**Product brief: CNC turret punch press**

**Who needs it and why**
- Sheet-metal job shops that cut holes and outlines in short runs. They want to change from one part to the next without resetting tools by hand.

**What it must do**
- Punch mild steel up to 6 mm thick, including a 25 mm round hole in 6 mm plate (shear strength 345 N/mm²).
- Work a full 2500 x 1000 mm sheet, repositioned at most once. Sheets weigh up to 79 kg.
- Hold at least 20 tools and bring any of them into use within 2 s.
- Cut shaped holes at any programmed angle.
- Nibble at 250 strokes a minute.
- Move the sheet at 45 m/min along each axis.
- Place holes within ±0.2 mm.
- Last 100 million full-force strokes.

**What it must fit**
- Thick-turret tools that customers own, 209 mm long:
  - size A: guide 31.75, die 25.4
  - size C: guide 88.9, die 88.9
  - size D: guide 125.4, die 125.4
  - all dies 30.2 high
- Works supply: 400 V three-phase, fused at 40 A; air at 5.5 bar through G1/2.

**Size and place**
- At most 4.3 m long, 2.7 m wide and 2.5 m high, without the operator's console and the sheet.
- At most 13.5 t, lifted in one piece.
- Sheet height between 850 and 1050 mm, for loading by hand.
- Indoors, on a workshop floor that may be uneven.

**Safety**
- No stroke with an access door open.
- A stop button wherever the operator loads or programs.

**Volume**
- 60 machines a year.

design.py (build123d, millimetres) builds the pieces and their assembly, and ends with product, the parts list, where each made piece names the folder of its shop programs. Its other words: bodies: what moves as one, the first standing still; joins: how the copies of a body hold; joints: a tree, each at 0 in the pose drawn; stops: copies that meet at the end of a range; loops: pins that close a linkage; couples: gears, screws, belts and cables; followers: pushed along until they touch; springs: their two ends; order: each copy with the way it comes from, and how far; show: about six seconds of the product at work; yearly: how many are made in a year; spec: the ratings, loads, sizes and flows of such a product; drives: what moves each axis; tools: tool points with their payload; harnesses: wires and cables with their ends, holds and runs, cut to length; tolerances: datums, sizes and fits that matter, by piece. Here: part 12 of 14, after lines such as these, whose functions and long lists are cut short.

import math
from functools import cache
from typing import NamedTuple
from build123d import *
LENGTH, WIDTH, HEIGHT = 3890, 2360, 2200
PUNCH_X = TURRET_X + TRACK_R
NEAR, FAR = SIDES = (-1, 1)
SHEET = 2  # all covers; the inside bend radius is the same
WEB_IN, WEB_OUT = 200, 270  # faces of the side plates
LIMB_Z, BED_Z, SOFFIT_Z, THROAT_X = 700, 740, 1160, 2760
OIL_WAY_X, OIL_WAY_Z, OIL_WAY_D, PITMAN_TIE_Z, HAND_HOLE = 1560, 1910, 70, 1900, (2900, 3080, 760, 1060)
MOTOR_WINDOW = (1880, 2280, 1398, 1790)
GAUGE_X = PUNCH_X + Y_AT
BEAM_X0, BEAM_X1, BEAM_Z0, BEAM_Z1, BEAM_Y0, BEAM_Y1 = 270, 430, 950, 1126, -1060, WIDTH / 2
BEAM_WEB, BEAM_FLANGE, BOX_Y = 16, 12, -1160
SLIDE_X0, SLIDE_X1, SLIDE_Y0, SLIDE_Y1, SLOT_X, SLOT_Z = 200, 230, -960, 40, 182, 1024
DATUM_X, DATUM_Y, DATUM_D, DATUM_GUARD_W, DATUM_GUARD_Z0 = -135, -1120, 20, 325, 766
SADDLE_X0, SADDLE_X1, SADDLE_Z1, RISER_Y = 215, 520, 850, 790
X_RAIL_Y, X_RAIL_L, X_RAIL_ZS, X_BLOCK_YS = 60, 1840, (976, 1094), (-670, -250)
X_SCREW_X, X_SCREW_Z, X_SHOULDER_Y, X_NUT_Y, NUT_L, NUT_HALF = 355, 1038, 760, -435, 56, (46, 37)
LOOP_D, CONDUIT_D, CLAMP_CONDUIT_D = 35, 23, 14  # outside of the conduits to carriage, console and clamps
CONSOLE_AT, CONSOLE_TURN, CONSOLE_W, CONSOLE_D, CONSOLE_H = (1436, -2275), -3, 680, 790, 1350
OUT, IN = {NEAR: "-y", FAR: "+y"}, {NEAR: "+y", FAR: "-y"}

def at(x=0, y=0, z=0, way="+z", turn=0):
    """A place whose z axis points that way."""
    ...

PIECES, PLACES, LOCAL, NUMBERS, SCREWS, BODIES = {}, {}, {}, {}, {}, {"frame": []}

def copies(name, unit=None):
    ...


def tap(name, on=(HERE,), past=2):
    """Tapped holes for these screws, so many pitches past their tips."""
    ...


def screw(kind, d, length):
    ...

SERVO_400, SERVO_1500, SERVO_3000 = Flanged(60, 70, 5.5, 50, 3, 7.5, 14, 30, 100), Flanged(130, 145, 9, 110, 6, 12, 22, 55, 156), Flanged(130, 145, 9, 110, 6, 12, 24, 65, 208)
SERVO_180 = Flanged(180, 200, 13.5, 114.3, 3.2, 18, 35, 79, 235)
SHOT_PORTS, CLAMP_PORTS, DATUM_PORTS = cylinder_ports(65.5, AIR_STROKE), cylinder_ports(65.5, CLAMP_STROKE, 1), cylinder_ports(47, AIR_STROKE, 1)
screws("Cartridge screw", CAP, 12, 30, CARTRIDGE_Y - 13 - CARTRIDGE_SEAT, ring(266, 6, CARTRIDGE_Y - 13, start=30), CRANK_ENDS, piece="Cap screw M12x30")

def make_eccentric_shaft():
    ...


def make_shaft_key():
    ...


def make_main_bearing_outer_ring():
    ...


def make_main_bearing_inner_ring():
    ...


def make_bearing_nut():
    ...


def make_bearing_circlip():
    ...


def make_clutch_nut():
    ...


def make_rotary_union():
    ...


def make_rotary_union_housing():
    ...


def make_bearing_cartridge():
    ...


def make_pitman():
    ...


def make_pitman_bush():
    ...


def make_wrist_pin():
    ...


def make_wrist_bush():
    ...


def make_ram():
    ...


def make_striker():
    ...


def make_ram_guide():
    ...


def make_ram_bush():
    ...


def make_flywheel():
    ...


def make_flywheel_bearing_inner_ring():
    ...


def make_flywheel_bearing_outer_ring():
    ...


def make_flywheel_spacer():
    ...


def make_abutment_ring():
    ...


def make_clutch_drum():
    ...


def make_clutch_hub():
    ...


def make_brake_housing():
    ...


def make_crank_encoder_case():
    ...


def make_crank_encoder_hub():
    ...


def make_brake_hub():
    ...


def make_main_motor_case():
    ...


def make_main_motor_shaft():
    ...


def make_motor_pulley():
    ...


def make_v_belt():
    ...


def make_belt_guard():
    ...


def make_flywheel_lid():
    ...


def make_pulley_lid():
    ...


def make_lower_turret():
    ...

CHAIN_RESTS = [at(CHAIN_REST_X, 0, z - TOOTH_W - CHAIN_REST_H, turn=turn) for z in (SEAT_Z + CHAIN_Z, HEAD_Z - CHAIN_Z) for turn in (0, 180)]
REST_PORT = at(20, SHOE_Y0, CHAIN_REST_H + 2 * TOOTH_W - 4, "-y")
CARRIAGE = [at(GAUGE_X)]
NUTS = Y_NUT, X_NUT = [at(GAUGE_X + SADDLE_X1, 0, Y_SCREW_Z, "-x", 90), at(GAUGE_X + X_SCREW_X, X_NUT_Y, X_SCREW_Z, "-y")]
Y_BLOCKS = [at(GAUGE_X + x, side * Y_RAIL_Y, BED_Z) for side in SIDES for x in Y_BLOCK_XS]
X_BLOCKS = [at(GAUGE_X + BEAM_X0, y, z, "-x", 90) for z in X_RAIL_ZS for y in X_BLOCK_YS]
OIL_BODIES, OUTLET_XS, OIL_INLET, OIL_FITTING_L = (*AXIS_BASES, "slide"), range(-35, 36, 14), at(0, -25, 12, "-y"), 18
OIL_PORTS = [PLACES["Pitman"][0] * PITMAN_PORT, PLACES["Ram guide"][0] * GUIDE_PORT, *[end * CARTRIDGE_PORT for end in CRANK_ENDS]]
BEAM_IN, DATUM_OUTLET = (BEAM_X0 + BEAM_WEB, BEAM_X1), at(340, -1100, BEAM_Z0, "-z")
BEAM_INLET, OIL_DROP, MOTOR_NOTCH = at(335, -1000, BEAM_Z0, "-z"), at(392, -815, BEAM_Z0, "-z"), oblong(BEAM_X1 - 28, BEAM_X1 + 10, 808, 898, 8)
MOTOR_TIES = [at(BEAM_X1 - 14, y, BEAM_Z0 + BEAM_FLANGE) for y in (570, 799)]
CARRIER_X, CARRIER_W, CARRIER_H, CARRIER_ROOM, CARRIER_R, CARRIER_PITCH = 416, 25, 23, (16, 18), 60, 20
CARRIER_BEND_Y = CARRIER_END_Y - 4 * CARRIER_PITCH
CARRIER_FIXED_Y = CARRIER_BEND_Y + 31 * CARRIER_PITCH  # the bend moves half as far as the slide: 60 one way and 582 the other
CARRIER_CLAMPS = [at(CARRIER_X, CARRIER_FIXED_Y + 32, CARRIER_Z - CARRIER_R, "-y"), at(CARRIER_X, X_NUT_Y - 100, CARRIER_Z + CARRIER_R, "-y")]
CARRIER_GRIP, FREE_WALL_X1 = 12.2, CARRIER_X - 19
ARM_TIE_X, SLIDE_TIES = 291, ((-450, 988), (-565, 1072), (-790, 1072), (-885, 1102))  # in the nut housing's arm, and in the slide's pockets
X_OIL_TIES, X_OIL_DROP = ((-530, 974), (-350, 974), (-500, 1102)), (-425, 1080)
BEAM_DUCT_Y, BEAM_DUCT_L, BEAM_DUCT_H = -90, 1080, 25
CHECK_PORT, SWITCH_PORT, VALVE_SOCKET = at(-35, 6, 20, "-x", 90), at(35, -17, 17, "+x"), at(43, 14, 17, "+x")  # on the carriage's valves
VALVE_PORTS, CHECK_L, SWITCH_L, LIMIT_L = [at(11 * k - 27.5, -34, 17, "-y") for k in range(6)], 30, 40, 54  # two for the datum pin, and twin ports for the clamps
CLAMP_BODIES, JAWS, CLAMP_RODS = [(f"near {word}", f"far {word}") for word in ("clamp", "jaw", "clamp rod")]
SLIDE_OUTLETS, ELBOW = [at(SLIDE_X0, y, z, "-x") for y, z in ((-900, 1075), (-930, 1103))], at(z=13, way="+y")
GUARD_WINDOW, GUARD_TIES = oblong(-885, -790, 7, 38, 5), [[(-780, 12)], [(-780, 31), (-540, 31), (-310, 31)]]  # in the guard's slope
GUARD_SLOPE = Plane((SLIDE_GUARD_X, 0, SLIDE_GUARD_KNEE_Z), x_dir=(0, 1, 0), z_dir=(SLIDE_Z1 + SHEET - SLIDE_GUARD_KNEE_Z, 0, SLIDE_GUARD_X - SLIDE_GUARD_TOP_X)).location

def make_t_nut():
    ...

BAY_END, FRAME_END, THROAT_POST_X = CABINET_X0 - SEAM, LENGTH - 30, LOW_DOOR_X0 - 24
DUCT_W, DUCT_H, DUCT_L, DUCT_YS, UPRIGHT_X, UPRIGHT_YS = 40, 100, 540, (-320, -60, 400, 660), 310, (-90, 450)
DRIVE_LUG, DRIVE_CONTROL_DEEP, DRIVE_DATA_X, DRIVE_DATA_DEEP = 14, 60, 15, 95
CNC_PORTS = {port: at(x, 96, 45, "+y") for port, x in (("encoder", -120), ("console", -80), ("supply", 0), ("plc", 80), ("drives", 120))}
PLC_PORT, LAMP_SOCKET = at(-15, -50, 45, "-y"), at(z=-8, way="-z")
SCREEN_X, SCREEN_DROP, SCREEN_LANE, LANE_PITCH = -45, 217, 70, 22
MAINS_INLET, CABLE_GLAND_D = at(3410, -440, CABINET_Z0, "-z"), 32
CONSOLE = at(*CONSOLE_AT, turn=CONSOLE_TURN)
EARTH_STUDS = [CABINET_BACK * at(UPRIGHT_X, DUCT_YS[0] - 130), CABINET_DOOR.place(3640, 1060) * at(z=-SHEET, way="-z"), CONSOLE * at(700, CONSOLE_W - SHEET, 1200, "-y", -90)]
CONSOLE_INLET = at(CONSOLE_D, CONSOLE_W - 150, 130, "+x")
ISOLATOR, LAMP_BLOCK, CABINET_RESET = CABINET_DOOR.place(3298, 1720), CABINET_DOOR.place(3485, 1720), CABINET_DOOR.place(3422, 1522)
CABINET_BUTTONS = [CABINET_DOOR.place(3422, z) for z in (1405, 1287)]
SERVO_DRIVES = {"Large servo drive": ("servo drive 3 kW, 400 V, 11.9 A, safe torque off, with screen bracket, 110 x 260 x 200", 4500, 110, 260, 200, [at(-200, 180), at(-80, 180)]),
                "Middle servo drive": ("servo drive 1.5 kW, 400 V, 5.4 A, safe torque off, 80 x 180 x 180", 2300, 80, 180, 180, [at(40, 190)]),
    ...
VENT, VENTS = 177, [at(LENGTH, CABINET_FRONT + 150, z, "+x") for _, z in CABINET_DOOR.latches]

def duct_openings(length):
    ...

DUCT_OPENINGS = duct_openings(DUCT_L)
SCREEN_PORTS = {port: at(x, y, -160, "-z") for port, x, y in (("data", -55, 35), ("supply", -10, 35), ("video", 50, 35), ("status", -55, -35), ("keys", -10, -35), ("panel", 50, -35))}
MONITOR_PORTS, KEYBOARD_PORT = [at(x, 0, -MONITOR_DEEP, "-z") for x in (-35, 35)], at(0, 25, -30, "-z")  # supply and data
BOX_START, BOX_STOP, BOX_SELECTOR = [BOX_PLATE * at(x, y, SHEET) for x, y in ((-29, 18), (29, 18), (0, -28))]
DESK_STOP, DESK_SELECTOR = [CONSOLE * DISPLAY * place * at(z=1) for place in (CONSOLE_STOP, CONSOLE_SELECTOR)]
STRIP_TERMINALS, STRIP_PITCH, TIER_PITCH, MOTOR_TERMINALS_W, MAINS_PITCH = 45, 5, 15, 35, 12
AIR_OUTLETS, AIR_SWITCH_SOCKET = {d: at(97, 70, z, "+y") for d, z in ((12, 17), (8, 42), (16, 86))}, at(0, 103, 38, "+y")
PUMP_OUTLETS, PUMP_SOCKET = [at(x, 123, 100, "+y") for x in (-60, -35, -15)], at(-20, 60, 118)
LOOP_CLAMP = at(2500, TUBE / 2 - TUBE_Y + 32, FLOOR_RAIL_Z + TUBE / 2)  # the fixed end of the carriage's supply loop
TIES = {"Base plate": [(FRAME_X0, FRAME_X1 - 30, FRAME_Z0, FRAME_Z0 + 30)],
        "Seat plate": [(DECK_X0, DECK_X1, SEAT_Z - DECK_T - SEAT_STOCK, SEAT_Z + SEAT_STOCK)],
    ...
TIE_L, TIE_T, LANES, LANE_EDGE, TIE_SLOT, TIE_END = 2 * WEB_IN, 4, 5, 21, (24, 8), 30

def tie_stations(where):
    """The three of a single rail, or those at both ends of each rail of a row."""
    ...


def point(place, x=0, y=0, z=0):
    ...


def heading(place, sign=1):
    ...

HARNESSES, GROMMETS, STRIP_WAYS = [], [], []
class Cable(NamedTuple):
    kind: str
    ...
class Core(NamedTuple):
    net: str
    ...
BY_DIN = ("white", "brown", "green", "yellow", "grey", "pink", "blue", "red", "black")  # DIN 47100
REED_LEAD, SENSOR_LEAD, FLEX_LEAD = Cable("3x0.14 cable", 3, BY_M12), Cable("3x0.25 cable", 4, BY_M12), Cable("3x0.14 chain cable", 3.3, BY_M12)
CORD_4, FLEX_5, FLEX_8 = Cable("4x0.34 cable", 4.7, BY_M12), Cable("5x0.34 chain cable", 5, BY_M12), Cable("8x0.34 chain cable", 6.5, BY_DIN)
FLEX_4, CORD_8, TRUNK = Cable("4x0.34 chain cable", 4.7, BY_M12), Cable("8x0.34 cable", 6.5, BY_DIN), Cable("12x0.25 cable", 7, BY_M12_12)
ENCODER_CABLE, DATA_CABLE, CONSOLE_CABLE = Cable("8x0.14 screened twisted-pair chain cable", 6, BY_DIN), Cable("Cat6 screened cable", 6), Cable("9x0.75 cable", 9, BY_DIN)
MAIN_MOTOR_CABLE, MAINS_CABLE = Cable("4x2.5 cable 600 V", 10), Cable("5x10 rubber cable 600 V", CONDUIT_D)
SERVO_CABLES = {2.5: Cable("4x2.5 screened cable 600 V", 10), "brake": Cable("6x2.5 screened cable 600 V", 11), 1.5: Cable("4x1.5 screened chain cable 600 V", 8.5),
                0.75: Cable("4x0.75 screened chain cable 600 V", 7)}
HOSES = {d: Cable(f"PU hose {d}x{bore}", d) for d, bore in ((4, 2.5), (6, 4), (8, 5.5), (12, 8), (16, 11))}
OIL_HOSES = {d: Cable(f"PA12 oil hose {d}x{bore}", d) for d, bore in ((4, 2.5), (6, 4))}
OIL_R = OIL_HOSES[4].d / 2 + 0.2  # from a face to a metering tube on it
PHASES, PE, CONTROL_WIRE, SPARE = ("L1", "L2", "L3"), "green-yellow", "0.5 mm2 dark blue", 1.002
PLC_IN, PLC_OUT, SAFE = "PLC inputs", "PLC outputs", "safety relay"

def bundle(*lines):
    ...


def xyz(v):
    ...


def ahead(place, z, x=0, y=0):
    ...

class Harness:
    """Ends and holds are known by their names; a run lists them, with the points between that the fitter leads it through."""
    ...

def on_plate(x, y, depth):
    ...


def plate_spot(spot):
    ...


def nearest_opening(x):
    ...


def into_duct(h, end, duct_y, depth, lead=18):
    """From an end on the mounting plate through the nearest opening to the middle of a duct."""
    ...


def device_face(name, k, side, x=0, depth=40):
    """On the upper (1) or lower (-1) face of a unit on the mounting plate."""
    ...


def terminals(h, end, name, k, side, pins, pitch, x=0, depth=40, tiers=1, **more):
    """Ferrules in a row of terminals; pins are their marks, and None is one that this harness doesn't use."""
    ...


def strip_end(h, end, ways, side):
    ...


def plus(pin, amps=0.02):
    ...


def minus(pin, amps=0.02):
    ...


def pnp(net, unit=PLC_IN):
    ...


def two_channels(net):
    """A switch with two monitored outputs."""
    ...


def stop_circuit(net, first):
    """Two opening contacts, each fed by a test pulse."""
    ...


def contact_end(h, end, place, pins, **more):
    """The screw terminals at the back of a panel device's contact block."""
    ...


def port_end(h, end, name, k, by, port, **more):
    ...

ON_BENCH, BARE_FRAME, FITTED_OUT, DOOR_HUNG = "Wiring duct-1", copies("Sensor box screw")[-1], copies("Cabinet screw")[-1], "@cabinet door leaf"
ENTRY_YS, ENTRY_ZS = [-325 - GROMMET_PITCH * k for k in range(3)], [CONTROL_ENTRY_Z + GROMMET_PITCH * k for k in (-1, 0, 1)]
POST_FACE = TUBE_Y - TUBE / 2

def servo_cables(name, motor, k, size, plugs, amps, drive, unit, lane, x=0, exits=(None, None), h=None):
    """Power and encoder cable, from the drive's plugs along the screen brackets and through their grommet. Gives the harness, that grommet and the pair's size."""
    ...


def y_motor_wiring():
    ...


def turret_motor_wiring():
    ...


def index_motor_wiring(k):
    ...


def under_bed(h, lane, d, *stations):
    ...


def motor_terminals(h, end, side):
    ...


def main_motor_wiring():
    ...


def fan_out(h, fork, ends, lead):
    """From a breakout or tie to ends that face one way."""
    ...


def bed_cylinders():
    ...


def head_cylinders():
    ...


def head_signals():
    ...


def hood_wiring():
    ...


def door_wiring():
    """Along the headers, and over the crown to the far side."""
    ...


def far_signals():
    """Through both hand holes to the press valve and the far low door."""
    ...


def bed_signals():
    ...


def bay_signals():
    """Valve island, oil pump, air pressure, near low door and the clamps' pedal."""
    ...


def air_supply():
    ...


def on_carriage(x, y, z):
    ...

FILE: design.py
def carriage_wiring():
    h, grommet, motor_d = servo_cables("X motor", "X motor case", 0, 1.5, ("M23 6", "M23 12"), 5.4, "Middle servo drive", 0, 2, exits=("-z", "-z"), h=Harness("Carriage", FITTED_OUT))
    valves, switch = port_end(h, "valves", "Carriage valves", 0, "M12 5", VALVE_SOCKET, exit="+x"), port_end(h, "clamp pressure", "Clamp pressure switch", 0, "M12 4", at(z=SWITCH_L), exit="+x")
    limit, jacket = port_end(h, "limit", "X limit sensor", 0, "M12 4", at(z=-LIMIT_L, way="-z")), h.end("jacket", None, "strip", at(*on_carriage(X_SCREW_X + 5, BEAM_Y0, X_SCREW_Z), "-y"), body="carriage")
    datum = port_end(h, "datum switch", "Datum cylinder", 0, "M8 3", DATUM_PORTS[1][0])
    reeds = [port_end(h, f"{body} switch", "Clamp cylinder", k, "M8 3", CLAMP_PORTS[1][0]) for k, body in enumerate(CLAMP_BODIES)]
    h.field(FLEX_5, valves, [*[Core(net, pin, 0.04, PLC_OUT) for pin, net in ((1, "Clamps shut"), (2, "Clamps open"), (4, "Datum up"), (5, "Datum down"))], minus(3, 0.08)])
    h.field(FLEX_4, switch, two_channels("Clamp pressure"))
    h.field(FLEX_4, limit, pnp("X limit"))
    buttons = [plus(1), Core("Cycle start", 2, unit=PLC_IN), Core("Clamp selector", 3, unit=PLC_IN), *stop_circuit("Carriage stop", 4)]
    h.field(FLEX_8, jacket, buttons)
    for end in (datum, *reeds):
        h.field(FLEX_LEAD, end, pnp(end))
    signals, motors, air = [FLEX_5, FLEX_4, FLEX_4, FLEX_8, *3 * [FLEX_LEAD]], [SERVO_CABLES[1.5], ENCODER_CABLE], port_end(h, "air set", "Air set", 0, "fitting", AIR_OUTLETS[8])
    pumps = [port_end(h, f"pump {word}", "Oil pump", 0, "fitting", port) for word, port in zip("YX", PUMP_OUTLETS[1:])]
    oils = [port_end(h, f"{word} distributor", "Oil distributor", k, "fitting", OIL_INLET, after=f"Oil distributor-{k + 1}") for k, word in enumerate("YX", 1)]
    h.cable(HOSES[8], air, port_end(h, "check valve", "Check valve", 0, "fitting", at(z=CHECK_L)))
    for pump, oil in zip(pumps, oils):
        h.cable(OIL_HOSES[4], pump, oil)
    # From cabinet, air set and pump to the conduit
    (tie,), fork = under_bed(h, 4, bundle(*signals, *motors, HOSES[8], *2 * [OIL_HOSES[4]]), 0), h.hold((2860, -385, 715), "-x")
    h.run(h.from_cabinet(ENTRY_YS[2], ENTRY_ZS[1], bundle(*signals)), fork, cover="ties")
    h.run(grommet, h.spot(grommet, x=3040), (3000, -400, 850), h.off(fork, -90), fork, radius=70)
    h.run(air, h.spot(air, z=630), (2975, -420, 690), fork, radius=35)
    for pump in pumps:
        h.run(pump, h.spot(pump, z=670), h.off(fork, -35), fork, radius=30)
    clamp, gland = h.grip("Loop clamp-1", LOOP_CLAMP), h.grip("Conduit gland-1", CARRIAGE[0] * BEAM_INLET * at(z=10))
    start = h.hold(h.spot(tie, x=2615, z=652), "-x")
    h.run(fork, tie, start, cover="ties")
    h.run(start, h.spot(start, x=2510), h.spot(clamp, z=400), clamp, radius=150, cover=LOOP_COVER)
    h.loop(clamp, LOOP_L, (2510, -520, 60), (2530, -800, 25), (2420, -1050, 200), on_carriage(BEAM_INLET.position.X, BEAM_INLET.position.Y, 650), gland, cover=LOOP_COVER)
    # In the beam's near end
    x, y, _ = h.spot(gland)
    floor, duct_x = BEAM_Z0 + BEAM_FLANGE + BEAM_DUCT_H / 2, GAUGE_X + X_SCREW_X
    h.run(gland, (x, y, h.spot("check valve")[2]), h.off("check valve", 30), "check valve")
    box = h.hold(on_carriage(X_SCREW_X + 5, BEAM_Y0 + 25, X_SCREW_Z), "-y")
    h.run(gland, (x, y + 5, X_SCREW_Z - 15), box, radius=25)
    room = h.hold(on_carriage(378, -860, 1030), "+y")
    h.run(gland, (x, y, 1060), on_carriage(378, -920, 1050), room, radius=60, cover="ties")
    h.loop(room, 140, switch)
    h.loop(room, 120, valves)
    mouth = h.hold((duct_x, -690, floor), "+y")
    h.run(room, h.off(room, 30), (duct_x, -745, floor), mouth)
    # End box and datum pin
    h.run(box, jacket)
    h.run(box, limit)
    feed = f"{jacket}.1"
    for end, place, cores, length in (("start", BOX_START, buttons[1:2], 100), ("selector", BOX_SELECTOR, buttons[2:3], 90), ("stop", BOX_STOP, buttons[3:], 90)):
        pins = ("11", "12", "21", "22") if end == "stop" else ("14", "13", "13 on")
        contact_end(h, end, place, pins)
        for core, pin in zip(cores, pins):
            h.wire(core.net, f"{jacket}.{core.pin}", f"{end}.{pin}", f"0.34 mm2 {BY_DIN[core.pin - 1]}")
        if end != "stop":
            h.wire("+24V", feed, f"{end}.13", "0.34 mm2 white")
            feed = f"{end}.13 on"
        h.loop(jacket, length, end)
    outlet = h.grip("Hose grommet-1", CARRIAGE[0] * DATUM_OUTLET)
    hoses = [port_end(h, f"datum {side}", "Datum cylinder", 0, "fitting", port) for side, port in zip("AB", DATUM_PORTS[0])]
    fork = h.hold(on_carriage(-45, DATUM_Y, 770), "+z")
    h.loop(box, 120, outlet)
    h.loop(outlet, DATUM_LOOP_L, on_carriage(300, -1100, 600), on_carriage(130, -1110, 335), on_carriage(-40, DATUM_Y, 560), fork, cover="sleeve")
    fan_out(h, fork, [*hoses, datum], 62)
    ports = [port_end(h, f"valve port {n + 1}", "Carriage valves", 0, "fitting", port) for n, port in enumerate(VALVE_PORTS)]
    for port, hose in zip(ports, hoses):
        h.cable(HOSES[4], port, hose)
        h.run(port, h.spot(port, z=982), h.spot(port, y=-975, z=982), h.off(box, -30), box, radius=20)
    for port in ports[2:]:
        h.run(port, h.spot(port, z=985), h.spot(port, y=-790, z=985), (duct_x, -745, floor), mouth, radius=20)
    # Oil down to the saddle, which gets its tube on the bench
    hole = CARRIAGE[0] * OIL_DROP
    flank = [h.clip("Saddle-1", on_carriage(BEAM_X1 + OIL_R, y, 886), "+y", after="Oil distributor-2") for y in (-770, -640, -505)]
    top = [h.clip("Saddle-1", on_carriage(BEAM_X1 - 12, y, SADDLE_Z1 + OIL_R), "+y", after="Oil distributor-2") for y in (-400, -250)]
    h.run(room, h.off(room, 20), ahead(hole, -45), ahead(hole, 30), h.spot(flank[0], y=-815), *flank, h.spot(flank[0], y=-470, z=875), *top, h.off(oils[0], 80), oils[0], radius=20)
    # Along the duct to the X motor
    chain_lines = [*4 * [HOSES[4]], OIL_HOSES[4], *2 * [FLEX_LEAD]]
    turn_y = BEAM_DUCT_Y + min(duct_openings(BEAM_DUCT_L), key=lambda y: abs(BEAM_DUCT_Y + y - CARRIER_FIXED_Y - 90))
    fork, ties = h.hold((duct_x, turn_y - 35, floor), "+y"), [h.tie("Beam bottom flange-1", ahead(CARRIAGE[0] * place, motor_d / 2 + 0.2), "+y") for place in MOTOR_TIES]
    h.dress(mouth, fork, duct="Beam duct-1")
    h.dress(fork, (duct_x, BEAM_DUCT_Y + BEAM_DUCT_L / 2 + 25, floor), h.off(ties[0], -40), ties[0], duct="Beam duct-1")
    below = h.hold(h.spot(ties[1], y=878, z=BEAM_Z0 - 65), "-z")
    h.run(*ties, cover="braid")
    h.loop(ties[1], 128, below, cover="braid")
    for end, length in (("motor", 300), ("encoder", 345)):
        h.loop(below, length, h.spot(end, x=h.spot(below)[0] + 25, y=(h.spot(end)[1] + h.spot(below)[1]) / 2, z=840), end)
    # Through the drag chain and the web to the slide, whose lines are tied on before it meets the beam
    fixed, moving = [h.hold((CARRIAGE[0] * place).position, "-y", by=copy) for copy, place in zip(("Drag chain-1", "Drag chain end-1"), CARRIER_CLAMPS)]
    h.run(fork, (duct_x, turn_y, floor), h.spot(fixed, y=turn_y), fixed, radius=20)
    h.loop(fixed, round(sum(place.position.Y - CARRIER_BEND_Y for place in CARRIER_CLAMPS) + math.pi * CARRIER_R), moving, chain=True)
    arm_y = X_NUT_Y - NUT_L - CARRIER_GRIP / 2
    arm, fork = h.tie("Nut housing-1", on_carriage(ARM_TIE_X, arm_y, X_SCREW_Z + 17), "-x", after="Nut housing-1"), h.hold(on_carriage(SLIDE_X1 + 14, arm_y - 28, X_SCREW_Z + 18), "-y")
    h.run(moving, h.spot(moving, y=arm_y), h.spot(moving, x=GAUGE_X + 365, y=arm_y), h.off(arm, -20), arm, h.spot(fork, y=arm_y), fork, radius=20, cover="ties")
    low, *back, last = [h.tie("X slide-1", on_carriage(SLIDE_X1 + d / 2 + 0.2, y, z), "-y", after="Oil distributor-3") for (y, z), d in zip(SLIDE_TIES, (4, 11, 11, 8))]
    h.run(fork, h.off(fork, 25), h.spot(low, y=arm_y - 55), low, h.spot(oils[1], z=h.spot(low)[2]), oils[1], radius=18)
    (x, _, z), under = h.spot(back[0]), X_RAIL_ZS[1] - 32  # the block
    h.run(fork, back[0], (x, -590, z), (x, -618, under), (x, -722, under), (x, -750, z), back[1], cover="ties")
    for k, (body, reed) in enumerate(zip(CLAMP_BODIES, reeds)):
        hoses = [port_end(h, f"{body} {side}", "Clamp cylinder", k, "fitting", port) for side, port in zip("AB", CLAMP_PORTS[0])]
        for port, hose in zip(ports[2 + k::2], hoses):
            h.cable(HOSES[4], port, hose)
        fitting = PLACES["Conduit fitting"][k]
        elbow, ties = h.grip(f"Conduit fitting-{k + 1}", fitting * ELBOW * at(z=20)), [h.tie("Slide guard-1", (CARRIAGE[0] * GUARD_SLOPE * Pos(y, v, -CLAMP_CONDUIT_D / 2 - 0.2)).position, "+y", after="Slide guard-1") for y, v in GUARD_TIES[k]]
        h.run(back[-1], *[last] * k, ahead(fitting, -38), ahead(fitting * ELBOW, 0), elbow, radius=15)
        h.run(elbow, h.spot(elbow, y=-840, z=1105), *ties, cover=CLAMP_COVER)  # its arch is tied down to the guard, so that it passes under the doors
        for end, length in zip((*hoses, reed), (135, 95, 90)):
            h.loop(ties[-1], length + 25 * k, end)


# ---- Console
def console_wiring():
    h = Harness("Console", "@console")
    unit = {name: PLACES[name][0] for name in ("NC screen", "Graphic monitor", "Status display")}
    jacket = h.end("jacket", None, "strip", CONSOLE * at(720 + CONSOLE_CABLE.d / 2, CONSOLE_W - SHEET - LANE_EDGE - 2 * LANE_PITCH, 1050))
    cores = [plus(1, 2.6), minus(2, 2.6), Core("Key selector", 3, unit=PLC_IN), *stop_circuit("Console stop", 4), plus(8), Core("PE", 9, 0)]
    h.field(CONSOLE_CABLE._replace(colours=(*BY_DIN[:8], PE)), jacket, cores)
    h.end("cnc", "CNC unit-1", "RJ45", PLACES["CNC unit"][0] * CNC_PORTS["console"], fitted_in_place=True)
    h.cable(DATA_CABLE, "cnc", port_end(h, "data", "NC screen", 0, "RJ45", SCREEN_PORTS["data"]))
    d = bundle(CONSOLE_CABLE, DATA_CABLE)
    grommet, posts = h.from_cabinet(ENTRY_YS[2], ENTRY_ZS[0], d, "cnc"), [h.tie("Low door post-1", (BAY_END - 13, CONDUIT_D / 2 + 0.2 - POST_FACE, z), "-z") for z in (560, 290)]
    gland, ties = h.grip("Cable gland-2", CONSOLE * CONSOLE_INLET * at(z=12)), h.rail("console", 2, d, 0, 2)
    start = h.hold(h.spot(posts[0], z=600), "-z")
    h.run(grommet, h.spot(grommet, x=3060), (3070, -450, 730), h.off(start, -60), start)
    h.run(start, *posts, cover=CONSOLE_COVER)
    h.loop(posts[1], CONSOLE_L, (3080, -498, 160), (2990, -530, 55), (2977, -680, 13), (2900, -1200, 13), *[point(CONSOLE * CONSOLE_INLET, *p) for p in ((117, 150, 520), (105, 20, 330))], gland, cover=CONSOLE_COVER)
    h.loop(gland, 590, ties[0])
    h.run(*ties)
    h.loop(ties[-1], 290, "data")
    h.run(ties[-1], jacket)
    for name in unit:
        port_end(h, name, name, 0, "pluggable 5.08 4", SCREEN_PORTS["supply"] if name == "NC screen" else MONITOR_PORTS[0])
    source = jacket, 1, 2
    for name, amps, length in zip(unit, (2.6, 1.5, 0.25), (250, 535, 380)):  # each plug passes the supply on
        h.wire("+24V", f"{source[0]}.{source[1]}", f"{name}.1", "0.75 mm2 white", amps)
        h.wire("0V", f"{source[0]}.{source[2]}", f"{name}.2", "0.75 mm2 brown", amps)
        h.loop(jacket, length, name, cover="ties")
        source = name, 3, 4
    contact_end(h, "stop", DESK_STOP, ("11", "12", "21", "22"))
    contact_end(h, "selector", DESK_SELECTOR, ("13", "14"))
    h.end("earth", "Earth stud-3", "ring M6", EARTH_STUDS[2] * at(z=1, way="+x"), row=xyz(heading(EARTH_STUDS[2])))
    for core, pin in zip(cores[2:], ("selector.14", "stop.11", "stop.12", "stop.21", "stop.22", "selector.13", "earth.1")):
        h.wire(core.net, f"{jacket}.{core.pin}", pin, f"0.75 mm2 {PE if core.net == 'PE' else BY_DIN[core.pin - 1]}", core.amps)
    fork = h.hold(point(CONSOLE, 560, 200, 930), Plane(CONSOLE).y_dir * -1)
    h.loop(jacket, 520, fork, cover="spiral")
    for end, length in (("stop", 205), ("selector", 240)):
        h.loop(fork, length, end, cover="ties")
    h.loop(jacket, 180, "earth")
    h = Harness("Console data", "@console")
    usb = Cable("USB cable", 4)
    for port, name, by, cable, length in (("video", "Graphic monitor", "HDMI", Cable("HDMI cable", 5), 415), ("status", "Status display", "USB-B", usb, 270),
                                          ("keys", "NC keyboard", "USB-B", usb, 685), ("panel", "Machine keyboard", "USB-B", usb, 765)):
        start = port_end(h, port, "NC screen", 0, "HDMI" if port == "video" else "USB-A", SCREEN_PORTS[port])
        h.cable(cable, start, port_end(h, name, name, 0, by, KEYBOARD_PORT if "keyboard" in name else MONITOR_PORTS[1]), amps=0.15)
        h.loop(start, length, name)


# ---- Cabinet
def upright(y, depth):
    """The middle of the upright ducts at their nearest opening."""
    return on_plate(UPRIGHT_X, min([middle + u for middle in UPRIGHT_YS for u in DUCT_OPENINGS], key=lambda v: abs(v - y)), depth)


def past_joint(h, stops, y, depth):
    """What is left of a run down the upright ducts to y, once it has left the upper one."""
    joint = sum(UPRIGHT_YS) / 2
    if y > joint or plate_spot(h.spot(stops[0]) if isinstance(stops[0], str) else stops[0])[1] < joint:
        return stops
    hold = h.hold(on_plate(UPRIGHT_X, joint, depth), "-z")
    in_ducts(h, [*stops, hold], cover="ties")
    return [hold]


def through_ducts(h, taps, depth):
    """Gathers the ends of each duct toward the upright one, and those down it. Gives the stops of the run that goes on from its lowest duct."""
    onward = []
    for k in sorted(filter(taps.get, taps), reverse=True):
        y, ways = DUCT_YS[k], {}
        for end in taps[k]:
            ways.setdefault(nearest_opening(plate_spot(h.spot(end))[0]), []).append([end, *into_duct(h, end, y, depth)])
        stops = []
        for x, branches in sorted(ways.items()):
            if not stops and len(branches) == 1:
                stops = branches[0]
                continue
            fork = h.hold(on_plate(x + 20, y, depth), "+x")
            for branch in [*branches, stops]:
                in_ducts(h, [*branch, fork]) if branch else None
            stops = [fork]
        stops = [*stops, on_plate(DUCT_L / 2 - 15, y, depth), upright(y, depth)]
        if onward:
            fork = h.hold(on_plate(UPRIGHT_X, y - 35, depth), "-z")
            in_ducts(h, [*past_joint(h, onward, y, depth), fork])
            in_ducts(h, [*stops, fork])
            stops = [fork]
        onward = stops
    return onward


def in_ducts(h, stops, **more):
    """A long run is named for the duct in which most of it lies."""
    spots, lengths = [plate_spot(h.spot(stop) if isinstance(stop, str) else stop) for stop in stops], {}
    for a, b in zip(spots, spots[1:]):
        level = [k for k, y in enumerate(DUCT_YS) if abs(a[1] - y) < 1 and abs(b[1] - y) < 1]
        duct = f"Wiring duct-{level[0] + 1}" if level else None
        if abs(a[0] - UPRIGHT_X) < 1 and abs(b[0] - UPRIGHT_X) < 1:
            duct = next((copy for copy, y in zip(copies("Upright duct"), UPRIGHT_YS) if max(abs(a[1] - y), abs(b[1] - y)) < DUCT_L / 2 + 1), None)
        lengths[duct] = lengths.get(duct, 0) + math.dist(a, b)
    duct = max(lengths, key=lengths.get)
    length = sum(lengths.values())
    h.dress(*stops, **({} if length < 200 else {"duct": duct} if duct and lengths[duct] > 0.6 * length else {"cover": "ties"}) | more)


def door_loop(h, lane, d, *stations):
    """Beside the hinges, from the rail on the cabinet's lip to that on the door; the length twists as the door opens."""
    fixed, moving = h.rail("lip", lane, d, 1, 2), h.rail("door", lane, d, *stations)
    for tie in moving:
        h.holds[tie]["after"] = DOOR_HUNG
    h.dress(*fixed, cover="ties")
    h.loop(fixed[-1], DOOR_LOOP_L, (3630, h.spot(fixed[0])[1], 1130), moving[0], cover="spiral")
    h.dress(*moving, cover="ties")
    return fixed, moving


def mains_wiring():
    h = Harness("Supply", FITTED_OUT)
    pins = [*PHASES, "N", "PE"]
    for end, marks in (("terminals", [*pins[:4], None]), ("earth", [*4 * [None], "PE"])):
        terminals(h, end, "Mains terminals", 0, -1, marks, MAINS_PITCH, -100, 35)
    works, gland = h.end("works", None, "open", at(LENGTH + 600, -640, MAINS_CABLE.d / 2 + 0.5, "-x")), h.grip("Cable gland-1", MAINS_INLET * at(z=12))
    jacket = h.end("jacket", None, "strip", MAINS_INLET * at(z=-35, way="-z"))
    colours = ("brown", "black", "grey", "light blue", PE)
    h.cable(MAINS_CABLE, works, jacket, [(net, n, n, colour, 27 * (net in PHASES) or 1.5 * (net == "N")) for n, (net, colour) in enumerate(zip(pins, colours), 1)])
    for n, (net, colour) in enumerate(zip(pins, colours), 1):
        h.wire(net, f"{jacket}.{n}", "earth.PE" if net == "PE" else f"terminals.{net}", f"10 mm2 {colour} 600 V", 27 * (net in PHASES) or 1.5 * (net == "N"))
    h.loop(works, 1400, (3700, -640, 12), (3460, -600, 20), h.spot(gland, z=100), gland)
    h.run(gland, jacket)
    h.dress(jacket, h.spot(jacket, z=285), h.spot("terminals", z=285), "terminals")
    h.dress(jacket, h.spot(jacket, z=285), h.spot(jacket, x=3490, z=285), h.spot("earth", x=3490, z=285), h.spot("earth", z=285), "earth")  # the longest core, which lets go last


def power_wiring():
    h, poles = Harness("Cabinet power", DOOR_HUNG), {1: ("1", "3", "5"), -1: ("2", "4", "6")}
    taps = {k: [] for k in range(4)}

    def tap(duct, end, name, k, side, pins, pitch=14, x=0):
        taps[duct].append(terminals(h, end, name, k, side, pins, pitch, x, 30, after=ON_BENCH))

    def three(net, a, b, size, amps):
        for phase, p, q in zip(PHASES, a[1], b[1]):
            h.wire(f"{net} {phase}".strip(), f"{a[0]}.{p}", f"{b[0]}.{q}", f"{size} mm2 black 600 V", amps)

    def marks(word):
        return [f"{word} {phase}" for phase in PHASES]

    terminals(h, "to isolator", "Mains terminals", 0, 1, [*PHASES, None, "PE"], MAINS_PITCH, -100, 35)
    terminals(h, "from isolator", "Mains terminals", 0, 1, marks("bus"), MAINS_PITCH, -45, 35)
    terminals(h, "feeders", "Mains terminals", 0, 1, [*marks("drives"), *marks("motor"), "control", "N", *[f"PE {n}" for n in range(1, 6)]], 10, 55, 35)
    for side, word in ((1, "in"), (-1, "out")):
        h.end(f"isolator {word}", "Isolator contacts-1", "ferrule", PLACES["Isolator contacts"][0] * at(0, side * 38, -60, OUT[side]), pitch=18)
        for name, k, end in [*[(f"{breaker} breaker", 0, breaker.lower()) for breaker in ("Drive", "Motor")], *[("Contactor", k, f"K{k + 1}") for k in range(4)]]:
            tap(3 if side == 1 else 2, f"{end} {word}", name, k, side, poles[side])
        tap(3 if side == 1 else 2, f"control {word}", "Control breaker", 0, side, poles[side][:2])
    three("", ("to isolator", PHASES), ("isolator in", "123"), "10", 27)
    three("Bus", ("isolator out", "123"), ("from isolator", marks("bus")), "10", 27)
    taps[0].append(motor_terminals(h, "motor terminals", -1))
    for word, first, size, amps in (("motor", 1, 4, 11.3), ("drive", 3, 6, 15)):
        three("Bus", ("feeders", marks("motor" if word == "motor" else "drives")), (f"{word} in", poles[1]), 6, amps)
        three(f"{word.capitalize()} fused", (f"{word} out", poles[-1]), (f"K{first} in", poles[1]), size, amps)
        three(f"K{first}", (f"K{first} out", poles[-1]), (f"K{first + 1} in", poles[1]), size, amps)
    for phase, pin in zip("UVW", poles[-1]):
        h.wire(f"Main {phase}", f"K2 out.{pin}", f"motor terminals.{phase}", "4 mm2 black 600 V", 11.3)
    source, earth = ("K4 out", poles[-1]), "feeders.PE 1"
    for (name, k), amps in zip(AXIS_DRIVES, (15, 10, 4.5, 1.5)):  # each drive has twin terminals, and passes the supply on
        end = f"{name} {k + 1}"
        tap(2, end, name, k, 1, [*PHASES, "PE", *marks("on"), "on PE"], 9)
        three("Drives", source, (end, PHASES), 6, amps)
        h.wire("PE", earth, f"{end}.PE", f"6 mm2 {PE}", 0)
        source, earth = (end, marks("on")), f"{end}.on PE"
    tap(0, "supply", "Power supply", 0, -1, ["L", "N", "PE", "L on", "N on", "PE on"], 8)
    h.end("fan", "Cabinet fan-1", "ferrule", VENTS[0] * at(-60, 0, -47, "-x") * at(turn=90), pitch=6)
    h.wire("Bus L1", "feeders.control", "control in.1", "2.5 mm2 black 600 V", 1.5)
    h.wire("N", "feeders.N", "control in.3", "2.5 mm2 light blue 600 V", 1.5)
    for n, (net, pin, source, colour) in enumerate((("230V L", "L", "control out.2", "red 600 V"), ("230V N", "N", "control out.4", "light blue 600 V"), ("PE", "PE", "feeders.PE 2", PE)), 1):
        h.wire(net, source, f"supply.{pin}", f"1.5 mm2 {colour}", 1.5 * (net != "PE"))
        h.wire(net, f"supply.{pin} on", f"fan.{n}", f"1.5 mm2 {colour}", 0.1 * (net != "PE"))
    h.wire("PE", "feeders.PE 3", "motor terminals.PE", f"4 mm2 {PE}", 0)
    for end, copy, place, turn in (("cabinet earth", "Earth stud-1", EARTH_STUDS[0] * at(z=1), -90), ("door earth", "Earth stud-2", EARTH_STUDS[1] * at(z=1), 90)):
        h.end(end, copy, "ring M6", place * at(turn=turn) * at(way="+x"), row=xyz(heading(place)))
    h.wire("PE", "feeders.PE 4", "cabinet earth.1", f"10 mm2 {PE}", 0)
    h.wire("PE", "to isolator.PE", "door earth.1", f"6 mm2 {PE} flex", 0)
    fork = h.hold(on_plate(UPRIGHT_X - 40, -620, POWER_DEPTH + 10), "-z")
    h.dress(*through_ducts(h, taps, POWER_DEPTH), on_plate(UPRIGHT_X, DUCT_YS[0] - 70, POWER_DEPTH), h.off(fork, -100), fork, cover="ties")
    h.dress(fork, on_plate(UPRIGHT_X - 40, -675, POWER_DEPTH + 10), h.spot("feeders", z=on_plate(0, -675, 0)[2]), "feeders", cover="ties")
    h.loop(fork, 220, "fan", cover="sleeve")
    h.loop(fork, 180, "cabinet earth")
    fixed, moving = door_loop(h, 2, 19, 0, 1, 2)
    fork = h.hold(on_plate(20, -675, 110), "+x")
    for end in ("to isolator", "from isolator"):
        h.dress(end, h.off(end, 50), h.off(fork, -25), fork)
    h.dress(fork, h.off(fork, 60), h.spot(fixed[0], x=3700, z=500), h.off(fixed[0], -120), fixed[0], cover="ties")
    h.loop(fixed[-1], 280, "door earth")
    _, y, top = h.spot("isolator in")
    fork = h.hold((3400, y, top + 55), "-x")
    h.dress(moving[-1], h.spot(moving[-1], z=top + 55), fork, cover="ties")
    h.dress(fork, h.spot("isolator in", z=top + 55), "isolator in")
    h.dress(fork, h.off(fork, 35), (3365, y, top - 125), h.spot("isolator out", z=top - 125), "isolator out")
    h = Harness("Frame earth", FITTED_OUT)
    terminals(h, "terminals", "Mains terminals", 0, -1, ["PE"], MAINS_PITCH, 115, 35)
    h.end("frame", copies("Earth screw")[0], "ring M6", PLACES["Earth screw"][0] * at(way="+x"), row=xyz("-y"))
    h.wire("PE", "terminals.PE", "frame.1", f"10 mm2 {PE}", 0)
    h.loop("terminals", 190, "frame")

def control_wiring():
    h, taps = Harness("Cabinet control", DOOR_HUNG), {k: [] for k in range(4)}
    links = {PLC_IN: [], PLC_OUT: [], SAFE: []}  # net, the pin at its other end, amps

    def tap(duct, end, name, k, side, pins, pitch, x=0, depth=55, tiers=1):
        taps[duct].append(terminals(h, end, name, k, side, pins, pitch, x, depth, tiers, after=ON_BENCH))

    def spare(core):
        """A further way of the strip, for what is inside the cabinet."""
        STRIP_WAYS.append(core)
        return strip_pin(len(STRIP_WAYS))

    def strip_pin(way):
        used.append(way)
        return f"strip {(way - 1) // STRIP_GROUP + 1}.{way}"

    used = []
    for way, core in enumerate(STRIP_WAYS, 1):
        if core.unit:
            links[core.unit].append((core.net, strip_pin(way), core.amps))
    # 24 V: the supply feeds the strip's fused terminals, and its 0 V is earthed there.
    tap(1, "supply", "Power supply", 0, 1, ["+", "-"], 10)
    for net, pin in (("+24V", "+"), ("0V", "-")):
        h.wire(net, f"supply.{pin}", spare(Core(net, 0)), "2.5 mm2 dark blue", 10)
    h.end("cnc", "CNC unit-1", "pluggable 3.81 6", PLACES["CNC unit"][0] * CNC_PORTS["supply"], keyed="coding pins")
    taps[0].append("cnc")
    for k, (name, unit) in enumerate(AXIS_DRIVES):
        taps[2].append(h.end(f"drive {k + 1}", f"{name}-{unit + 1}", "pluggable 3.81 8", device_face(name, unit, 1, 0, DRIVE_CONTROL_DEEP), keyed="marked sleeves; all are wired alike"))
    for (high, low), amps in ((("cnc.1", "cnc.2"), 2.5), (("PLC outputs.L+", "PLC outputs.M"), 2.5), (("safe outputs.A1", "safe outputs.A2"), 2), (("drive 1.1", "drive 1.2"), 3)):
        h.wire("+24V", spare(plus(0)), high, "1 mm2 dark blue", amps)
        h.wire("0V", spare(minus(0)), low, "1 mm2 dark blue", amps)
    for k in range(1, 4):  # each drive's plug passes 24 V and both channels of safe torque off to the next
        for pin, (net, size, amps) in enumerate((("+24V", "1 mm2 dark blue", 2.5), ("0V", "1 mm2 dark blue", 2.5), ("STO A", CONTROL_WIRE, 0.1), ("STO B", CONTROL_WIRE, 0.1)), 1):
            h.wire(net, f"drive {k}.{pin + 4}", f"drive {k + 1}.{pin}", size, amps)
    # Contactors: coils, and the four mirror contacts in series. The PLC's relay output lies in the coil circuit of K2.
    for k in range(1, 5):
        tap(2, f"K{k}", "Contactor", k - 1, -1, ["A1", "A2", "A2 on", "21", "22"], 8, depth=70)
        h.wire("0V", f"K{k - 1}.A2 on" if k > 1 else spare(minus(0)), f"K{k}.A2", amps=0.2 * (5 - k))
        h.wire(f"Mirror {k - 1}", f"K{k - 1}.22" if k > 1 else "safe outputs.Y1", f"K{k}.21")
    safe_outputs = [("K1 coil", "K1.A1", 0.2), ("K2 enable", "PLC outputs.C", 0.2), ("K3 coil", "K3.A1", 0.2), ("K4 coil", "K4.A1", 0.2), ("STO A", "drive 1.3", 0.1), ("STO B", "drive 1.4", 0.1),
                    ("Quick stop", "cnc.3", 0.01), ("Mirror 4", "K4.22", 0.01)]
    links[PLC_OUT] += [("K2 coil", "K2.A1", 0.2)]
    tap(2, "trip", "Motor breaker", 0, -1, ["13", "14"], 10, depth=65)
    h.wire("+24V", spare(plus(0)), "trip.13")
    links[PLC_IN] += [("Motor breaker on", "trip.14", 0.01), ("Motor start", "start.14", 0.01), ("Motor stop", "stop.14", 0.01)]
    # Door: reset with its lamp, start and stop of the main motor, and six lamps
    contact_end(h, "reset", CABINET_RESET, ("13", "13 on", "14", "X1", "X2"))
    for end, place in zip(("start", "stop"), CABINET_BUTTONS):
        contact_end(h, end, place, ("13", "13 on", "14"))
    h.end("lamps", "Lamp block-1", "pluggable 3.81 8", LAMP_BLOCK * LAMP_SOCKET)
    for source, pin in ((spare(plus(0)), "reset.13"), ("reset.13 on", "start.13"), ("start.13 on", "stop.13")):
        h.wire("+24V", source, pin)
    h.wire("0V", spare(minus(0)), "lamps.7", amps=0.14)
    h.wire("0V", "lamps.8", "reset.X2", amps=0.02)
    links[SAFE] += [("Reset", "reset.14", 0.01)]
    links[PLC_OUT] += [("Reset lamp", "reset.X1", 0.02), *[(f"Lamp {n}", f"lamps.{n}", 0.02) for n in range(1, 7)]]
    # The PLC asks for a stroke, and the safety relay gives it.
    for n, word in enumerate("AB", 1):
        links[PLC_OUT].append((f"Stroke {word}", f"safe outputs.E{n}", 0.01))
    links[PLC_IN].append(("Safety on", "safe outputs.Z", 0.01))
    for end, letter, rows in ((PLC_IN, "I", links[PLC_IN]), (PLC_OUT, "Q", links[PLC_OUT]), ("safe inputs", "S", links[SAFE]), ("safe outputs", "O", safe_outputs)):
        for n, (net, pin, amps) in enumerate(rows, 1):
            h.wire(net, f"{end}.{letter}{n}", pin, amps=amps)
    tap(1, PLC_IN, "PLC module", 0, 1, [f"I{n}" for n in range(1, len(links[PLC_IN]) + 1)], 5, depth=40, tiers=3)
    tap(0, PLC_OUT, "PLC module", 0, -1, ["L+", "M", "C", *[f"Q{n}" for n in range(1, len(links[PLC_OUT]) + 1)]], 5, 35, 40, 3)
    tap(3, "safe inputs", "Safety relay", 0, 1, [f"S{n}" for n in range(1, len(links[SAFE]) + 1)], 5, tiers=3)
    tap(2, "safe outputs", "Safety relay", 0, -1, ["A1", "A2", "Y1", "E1", "E2", "Z", *[f"O{n}" for n in range(1, len(safe_outputs) + 1)]], 5, tiers=2)
    for group in sorted({(way - 1) // STRIP_GROUP for way in used}):
        taps[1].append(strip_end(h, f"strip {group + 1}", [way for way in used if (way - 1) // STRIP_GROUP == group], 1))
    fixed, moving = door_loop(h, 0, 7.2, 0, 1, 2)
    rail, station = tie_stations("lip")[0]
    foot = h.tie(rail, point(station, -17, LANE_EDGE + (LANES - 0.5) * LANE_PITCH, 3.8), "-y")  # through the last slot and round the rail's end
    h.dress(*through_ducts(h, taps, CONTROL_DEPTH), on_plate(UPRIGHT_X, DUCT_YS[0] - 70, CONTROL_DEPTH), h.off(foot, -50), foot, cover="ties")
    h.dress(foot, h.spot(fixed[0], z=h.spot(foot)[2]), fixed[0], cover="ties")
    x, y, _ = h.spot(moving[0])
    for tie, ends in ((moving[0], ("stop", "start")), (moving[1], ("reset",)), (moving[2], ("lamps",))):
        for end in ends:
            h.dress(tie, h.off(tie, 20), h.spot(end, x=x - 50, y=-595), h.spot(end, y=-595), end, cover="ties")


def data_wiring():
    h = Harness("Cabinet data", FITTED_OUT)
    for port in ("plc", "drives"):
        h.end(port, "CNC unit-1", "RJ45", PLACES["CNC unit"][0] * CNC_PORTS[port], keyed="marked sleeves")
    h.cable(DATA_CABLE, "plc", h.end("PLC module", "PLC module-1", "RJ45", PLACES["PLC module"][0] * PLC_PORT, after=ON_BENCH))
    h.run("plc", "PLC module")
    source = "drives"
    for n, (name, k) in enumerate(AXIS_DRIVES[::-1], 1):
        end = h.end(f"drive {n} in", f"{name}-{k + 1}", "RJ45", device_face(name, k, 1, DRIVE_DATA_X, DRIVE_DATA_DEEP), keyed="marked sleeves")
        h.cable(DATA_CABLE, source, end)
        if n == 1:
            x = nearest_opening(plate_spot(h.spot(end))[0])
            rise = [upright(DUCT_YS[duct], DATA_DEPTH) for duct in (0, 2)]
            low, high = [h.hold(Vector(spot) - Vector(DUCT_W + 15, 0, 0), "+x") for spot in rise]
            joint = h.hold(on_plate(UPRIGHT_X, sum(UPRIGHT_YS) / 2, DATA_DEPTH), "+z")
            h.dress(source, h.spot(source, z=rise[0][2]), low, duct="Wiring duct-1")
            h.dress(low, rise[0], joint, duct=copies("Upright duct")[0], cover="ties")
            h.dress(joint, rise[1], high, duct=copies("Upright duct")[1])
            h.run(high, on_plate(x, DUCT_YS[2], DRIVE_DATA_DEEP - 15), end, radius=30, cover="ties")
        else:
            h.run(source, h.off(source, 70), h.off(end, 70), end)
        if n < len(AXIS_DRIVES):
            source = h.end(f"drive {n} out", f"{name}-{k + 1}", "RJ45", device_face(name, k, 1, -DRIVE_DATA_X, DRIVE_DATA_DEEP), keyed="marked sleeves")


# ---- Metering tubes, from the distributors to the oil points. Turret bearings and sleeves have grease nipples.
def metering(h, unit, k, name, copy, port, **more):
    outlet = port_end(h, f"outlet {k + 1}", "Oil distributor", unit, "fitting", at(OUTLET_XS[k], 25, 12, "+y"), **more)
    h.cable(OIL_HOSES[4], outlet, h.end(name, copy, "fitting", port))
    return outlet


def head_oil():
    """To main bearings, pitman and wrist, ram bush and both chains."""
    h = Harness("Head oil", copies("Distributor screw")[0])
    points = [(name, f"Oil fitting-{k + 1}", OIL_PORTS[k] * at(z=OIL_FITTING_L)) for name, k in (("near bearing", 2), ("pitman", 0), ("ram", 1), ("far bearing", 3))]
    points += [(name, f"Chain rest-{k + 1}", CHAIN_RESTS[k] * REST_PORT) for name, k in (("upper chain", 2), ("lower chain", 1))]
    near, *others = [metering(h, 0, k, *row) for k, row in enumerate(points)]
    clip = h.clip("Near side plate-1", (1440, -WEB_OUT - OIL_R, 1810), "-x")
    h.run(near, h.spot(near, y=-WEB_OUT - OIL_R, z=1810), clip, "near bearing")
    (tie,), across = h.rail("oil", 2, bundle(*5 * [OIL_HOSES[4]]), 0), h.rail("oil", 2, OIL_HOSES[4].d, 1, 2)
    x, _, z = h.spot(tie)
    fork = h.hold(h.spot(near, x=x, z=1760), "+z")
    for outlet in others:
        h.run(outlet, fork)
    h.run(fork, h.spot(fork, y=-300, z=z + 5), tie, radius=35, cover="ties")
    clip = h.clip("Far side plate-1", (1440, WEB_OUT + OIL_R, 1730), (-1, 0, -1))
    h.run(tie, *across, (x, WEB_OUT + 12, z + 5), h.clip("Far side plate-1", (1520, WEB_OUT + OIL_R, 1810), (-1, 0, -1)), clip, h.off("far bearing", 60), "far bearing", radius=25)
    wall = h.tie("Head wall-2", (TIES["Head wall"][1][0] - OIL_R, 0, PITMAN_TIE_Z), "+z")
    h.run(tie, h.off(tie, 40), (1470, -70, z + 10), (1465, -10, 1785), (1380, 0, 1785), h.off(wall, -45), wall, radius=30)
    h.loop(wall, 420, (1280, 0, 2035), "pitman")
    y = OIL_R + 2 - WEB_IN
    down = [h.clip("Near side plate-1", (1480, y, v), "-z") for v in (1760, 1550)]
    h.run(tie, h.off(tie, 30), (1480, -130, z + 8), (1475, -150, 1840), h.off(down[0], -30), *down, radius=25, cover="ties")
    clip = h.clip("Near side plate-1", (1270, y - 2, 1458), "-x")
    h.run(down[1], h.spot(down[1], z=1458), clip, h.spot(clip, x=PUNCH_X), "ram", radius=35)
    along = [h.clip("Near side plate-1", (u, y - 1, 1375), "+x") for u in (1700, 1950)]
    h.run(down[1], h.spot(down[1], z=1375), *along)
    clip = h.clip("Motor shelf-1", h.spot("upper chain", y=-100, z=MOTOR_WINDOW[2] - OIL_R), "+y")  # above the chain
    h.run(along[1], h.spot(clip, y=y + 5, z=1390), clip, "upper chain")
    along += [h.clip("Near side plate-1", (u, y - 2, 1375), "+x") for u in (2300, 2600)]
    down = [h.clip("Near side plate-1", (2840, y - 2, v), "-z") for v in (1250, 1000, 760)]
    under = [h.clip(copy, (u, -20, v - OIL_R), "-x") for copy, u, v in (("Throat plate-1", 2750, 650), ("Bed plate-1", 2500, LIMB_Z), ("Bed plate-1", 2250, LIMB_Z))]
    h.run(*along[1:], h.spot(down[0], z=1375), *down, h.spot(down[0], z=670), (2840, -20, 660), *under, h.spot("lower chain", y=20, z=650), h.off("lower chain", 50), "lower chain")


def y_oil():
    """Over the saddle's top and round its edges to blocks and nut."""
    h, top = Harness("Y oil", copies("Y block screw")[0]), SADDLE_Z1 + OIL_R
    for n, (block, k) in enumerate(zip(Y_BLOCKS, (0, 4, 1, 3))):
        (x, y, _), end, way = block.position, f"block {n + 1}", SIDES[n % 2]
        outlet = metering(h, 1, k, end, f"Y block-{n + 1}", block * at(way * 56, 0, 41, "+x" if way > 0 else "-x"))
        u = x - 25 * way
        turn = [h.spot(outlet, y=75, z=top + 18), (u, 75, top + 5), h.clip("Saddle-1", (u, 0, top), "-y")] if y < 0 else [h.spot(outlet, y=90)]
        h.run(outlet, *turn, (u, y, top), h.clip("Saddle-1", (x + 30 * way, y, top), "+x"), (x + 85 * way, y, top + 3), h.off(end, 29), end, radius=30)
    outlet = metering(h, 1, 5, "nut", "Ball nut-1", Y_NUT * at(0, -34, -7, "-y"))
    h.run(outlet, h.spot(outlet, y=70), h.spot("nut", x=h.spot("nut")[0] - 50, y=40, z=top + 22), h.spot("nut", z=top + 22), "nut", radius=20)


def x_oil():
    """Tied to the slide's back on the bench, clear of the rails, and pushed into the blocks as the slide is offered up."""
    h, x = Harness("X oil", "Oil distributor-3"), GAUGE_X + SLIDE_X1 + 8
    outlets = [metering(h, 2, 0, "nut", "Ball nut-2", X_NUT * at(-42, 18, -7, "-x"))]
    for n, block in enumerate(X_BLOCKS, 1):
        _, y, z = block.position
        port = at(x, y + 35, z + 23) if n == 1 else at(x, y + math.copysign(42, X_NUT_Y - y), z, "+y" if y < X_NUT_Y else "-y")  # in an end cap
        outlets.append(metering(h, 2, n, f"block {n}", f"X block-{n}", port))
    h.ends["block 3"]["after"] = "@x slide"
    *low, high = [h.tie("X slide-1", on_carriage(SLIDE_X1 + OIL_R, *spot), "-y") for spot in X_OIL_TIES]
    drop = h.tie("X slide-1", on_carriage(SLIDE_X1 + 2 * OIL_R, *X_OIL_DROP), "-z")
    for outlet, length in zip(outlets, (68, 90, 112)):
        h.loop(outlet, length, (x, (h.spot(outlet)[1] + h.spot(drop)[1]) / 2, 1100), drop)
    h.run(drop, h.spot("nut", x=x, z=1050), "nut", radius=25)
    h.run(drop, h.spot(drop, z=h.spot(low[0])[2]), low[0], radius=30)
    h.run(drop, h.spot(drop, x=x + 3, z=h.spot(low[1])[2]), low[1], radius=36)  # over the feed tube
    h.loop(low[0], 195, (x, -565, 1000), (x, -605, 1040), "block 1")
    h.run(low[1], "block 2")
    h.run(outlets[3], h.spot(outlets[3], z=1122), h.spot(drop, z=1118), high, "block 3", radius=30)
    h.run(outlets[4], h.spot(outlets[4], z=h.spot("block 4")[2]), "block 4", radius=25)


SERVOS = {"Y motor case": SERVO_3000, "X motor case": SERVO_1500, "Turret motor case": SERVO_180, "Index motor case": SERVO_400}
AXIS_DRIVES = [(name, k) for name in list(SERVO_DRIVES)[:3] for k in range(len(PLACES[name]))]
POWER_DEPTH, CONTROL_DEPTH, DATA_DEPTH, STRIP_GROUP = 18, 42, 57, 24
LOOP_COVER, CONSOLE_COVER, CLAMP_COVER = "grey conduit 26", "grey conduit 17", "grey conduit 10"
LOOP_L, CONSOLE_L, DATUM_LOOP_L, DOOR_LOOP_L = 1750, 2190, 1200, 640
for wiring in (mains_wiring, main_motor_wiring, y_motor_wiring, turret_motor_wiring, lambda: index_motor_wiring(0), lambda: index_motor_wiring(1), air_supply, head_oil, y_oil, x_oil,
               bed_cylinders, head_cylinders, bay_signals, bed_signals, far_signals, head_signals, hood_wiring, console_wiring, carriage_wiring, door_wiring, power_wiring, control_wiring, data_wiring):
    wiring()


# ======== The machine
def placed(name, part):
    return [place * part for place in PLACES[name]]


def screwed(name):
    return placed(name, screw(*SCREWS[name][:3]))


if __name__ == "__main__":
    assembly = Compound(children=[
        *screwed("Cartridge screw"),  # Cap screw M12x30
        *screwed("Clutch screw"),  # Cap screw M16x40
        *screwed("Brake screw"),  # Cap screw M12x30
        *screwed("Ram guide screw"),  # Cap screw M12x50
        *screwed("Main motor screw"),  # Cap screw M10x35
        *screwed("Wrist set screw"),  # Wrist set screw
        *screwed("Striker set screw"),  # Set screw
        *placed("Eccentric shaft", make_eccentric_shaft()),  # Eccentric shaft
        *placed("Shaft key", make_shaft_key()),  # Shaft key
        *placed("Main bearing inner ring", make_main_bearing_inner_ring()),  # Main bearing inner ring
        *placed("Main bearing outer ring", make_main_bearing_outer_ring()),  # Main bearing outer ring
        *placed("Main bearing nut", make_bearing_nut()),  # Bearing nut
        *placed("Bearing circlip", make_bearing_circlip()),  # Bearing circlip
        *placed("Clutch nut", make_clutch_nut()),  # Clutch nut
        *placed("Rotary union", make_rotary_union()),  # Rotary union
        *placed("Rotary union housing", make_rotary_union_housing()),  # Rotary union housing
        *placed("Bearing cartridge", make_bearing_cartridge()),  # Bearing cartridge
        *placed("Pitman", make_pitman()),  # Pitman
        *placed("Pitman bush", make_pitman_bush()),  # Pitman bush
        *placed("Wrist pin", make_wrist_pin()),  # Wrist pin
        *placed("Wrist bush", make_wrist_bush()),  # Wrist bush
        *placed("Ram", make_ram()),  # Ram
        *placed("Striker", make_striker()),  # Striker
        *placed("Ram guide", make_ram_guide()),  # Ram guide
        *placed("Ram bush", make_ram_bush()),  # Ram bush
        *placed("Flywheel", make_flywheel()),  # Flywheel
        *placed("Flywheel bearing inner ring", make_flywheel_bearing_inner_ring()),  # Flywheel bearing inner ring
        *placed("Flywheel bearing outer ring", make_flywheel_bearing_outer_ring()),  # Flywheel bearing outer ring
        *placed("Abutment ring", make_abutment_ring()),  # Abutment ring
        *placed("Flywheel spacer", make_flywheel_spacer()),  # Flywheel spacer
        *placed("Clutch drum", make_clutch_drum()),  # Clutch drum
        *placed("Clutch hub", make_clutch_hub()),  # Clutch hub
        *placed("Brake housing", make_brake_housing()),  # Brake housing
        *placed("Brake hub", make_brake_hub()),  # Brake hub
        *screwed("Tether screw"),  # Guard screw
        *placed("Crank encoder case", make_crank_encoder_case()),  # Crank encoder case
        *placed("Crank encoder hub", make_crank_encoder_hub()),  # Crank encoder hub
        *placed("Main motor case", make_main_motor_case()),  # Main motor case
        *placed("Main motor shaft", make_main_motor_shaft()),  # Main motor shaft
        *placed("Motor pulley", make_motor_pulley()),  # Motor pulley
        *placed("V-belt", make_v_belt()),  # V-belt
        *placed("Motor T-nut", make_t_nut()),  # T-nut
        *screwed("Belt guard screw"),  # Cover screw
        *placed("Belt guard", make_belt_guard()),  # Belt guard
        *screwed("Flywheel lid screw"),  # Guard screw
        *screwed("Pulley lid screw"),  # Guard screw
        *placed("Flywheel lid", make_flywheel_lid()),  # Flywheel lid
        *placed("Pulley lid", make_pulley_lid()),  # Pulley lid
        *screwed("Spindle screw"),  # Spindle screw
        *screwed("Chain wheel screw"),  # Cap screw M12x35
        *screwed("Turret cap screw"),  # Sunk screw M6x20
        *screwed("Brush panel screw"),  # Brush panel screw
        *screwed("Keeper screw"),  # Cap screw M8x35
        *screwed("Holder A screw"),  # Cap screw M8x55
        *screwed("Die A set screw"),  # Set screw
        *screwed("Holder B screw"),  # Cap screw M8x55
        *screwed("Die B set screw"),  # Set screw
        *screwed("Holder C screw"),  # Cap screw M8x55
        *screwed("Die C set screw"),  # Set screw
        *screwed("Die D set screw"),  # Die D set screw
        *placed("Lower turret", make_lower_turret()),  # Lower turret
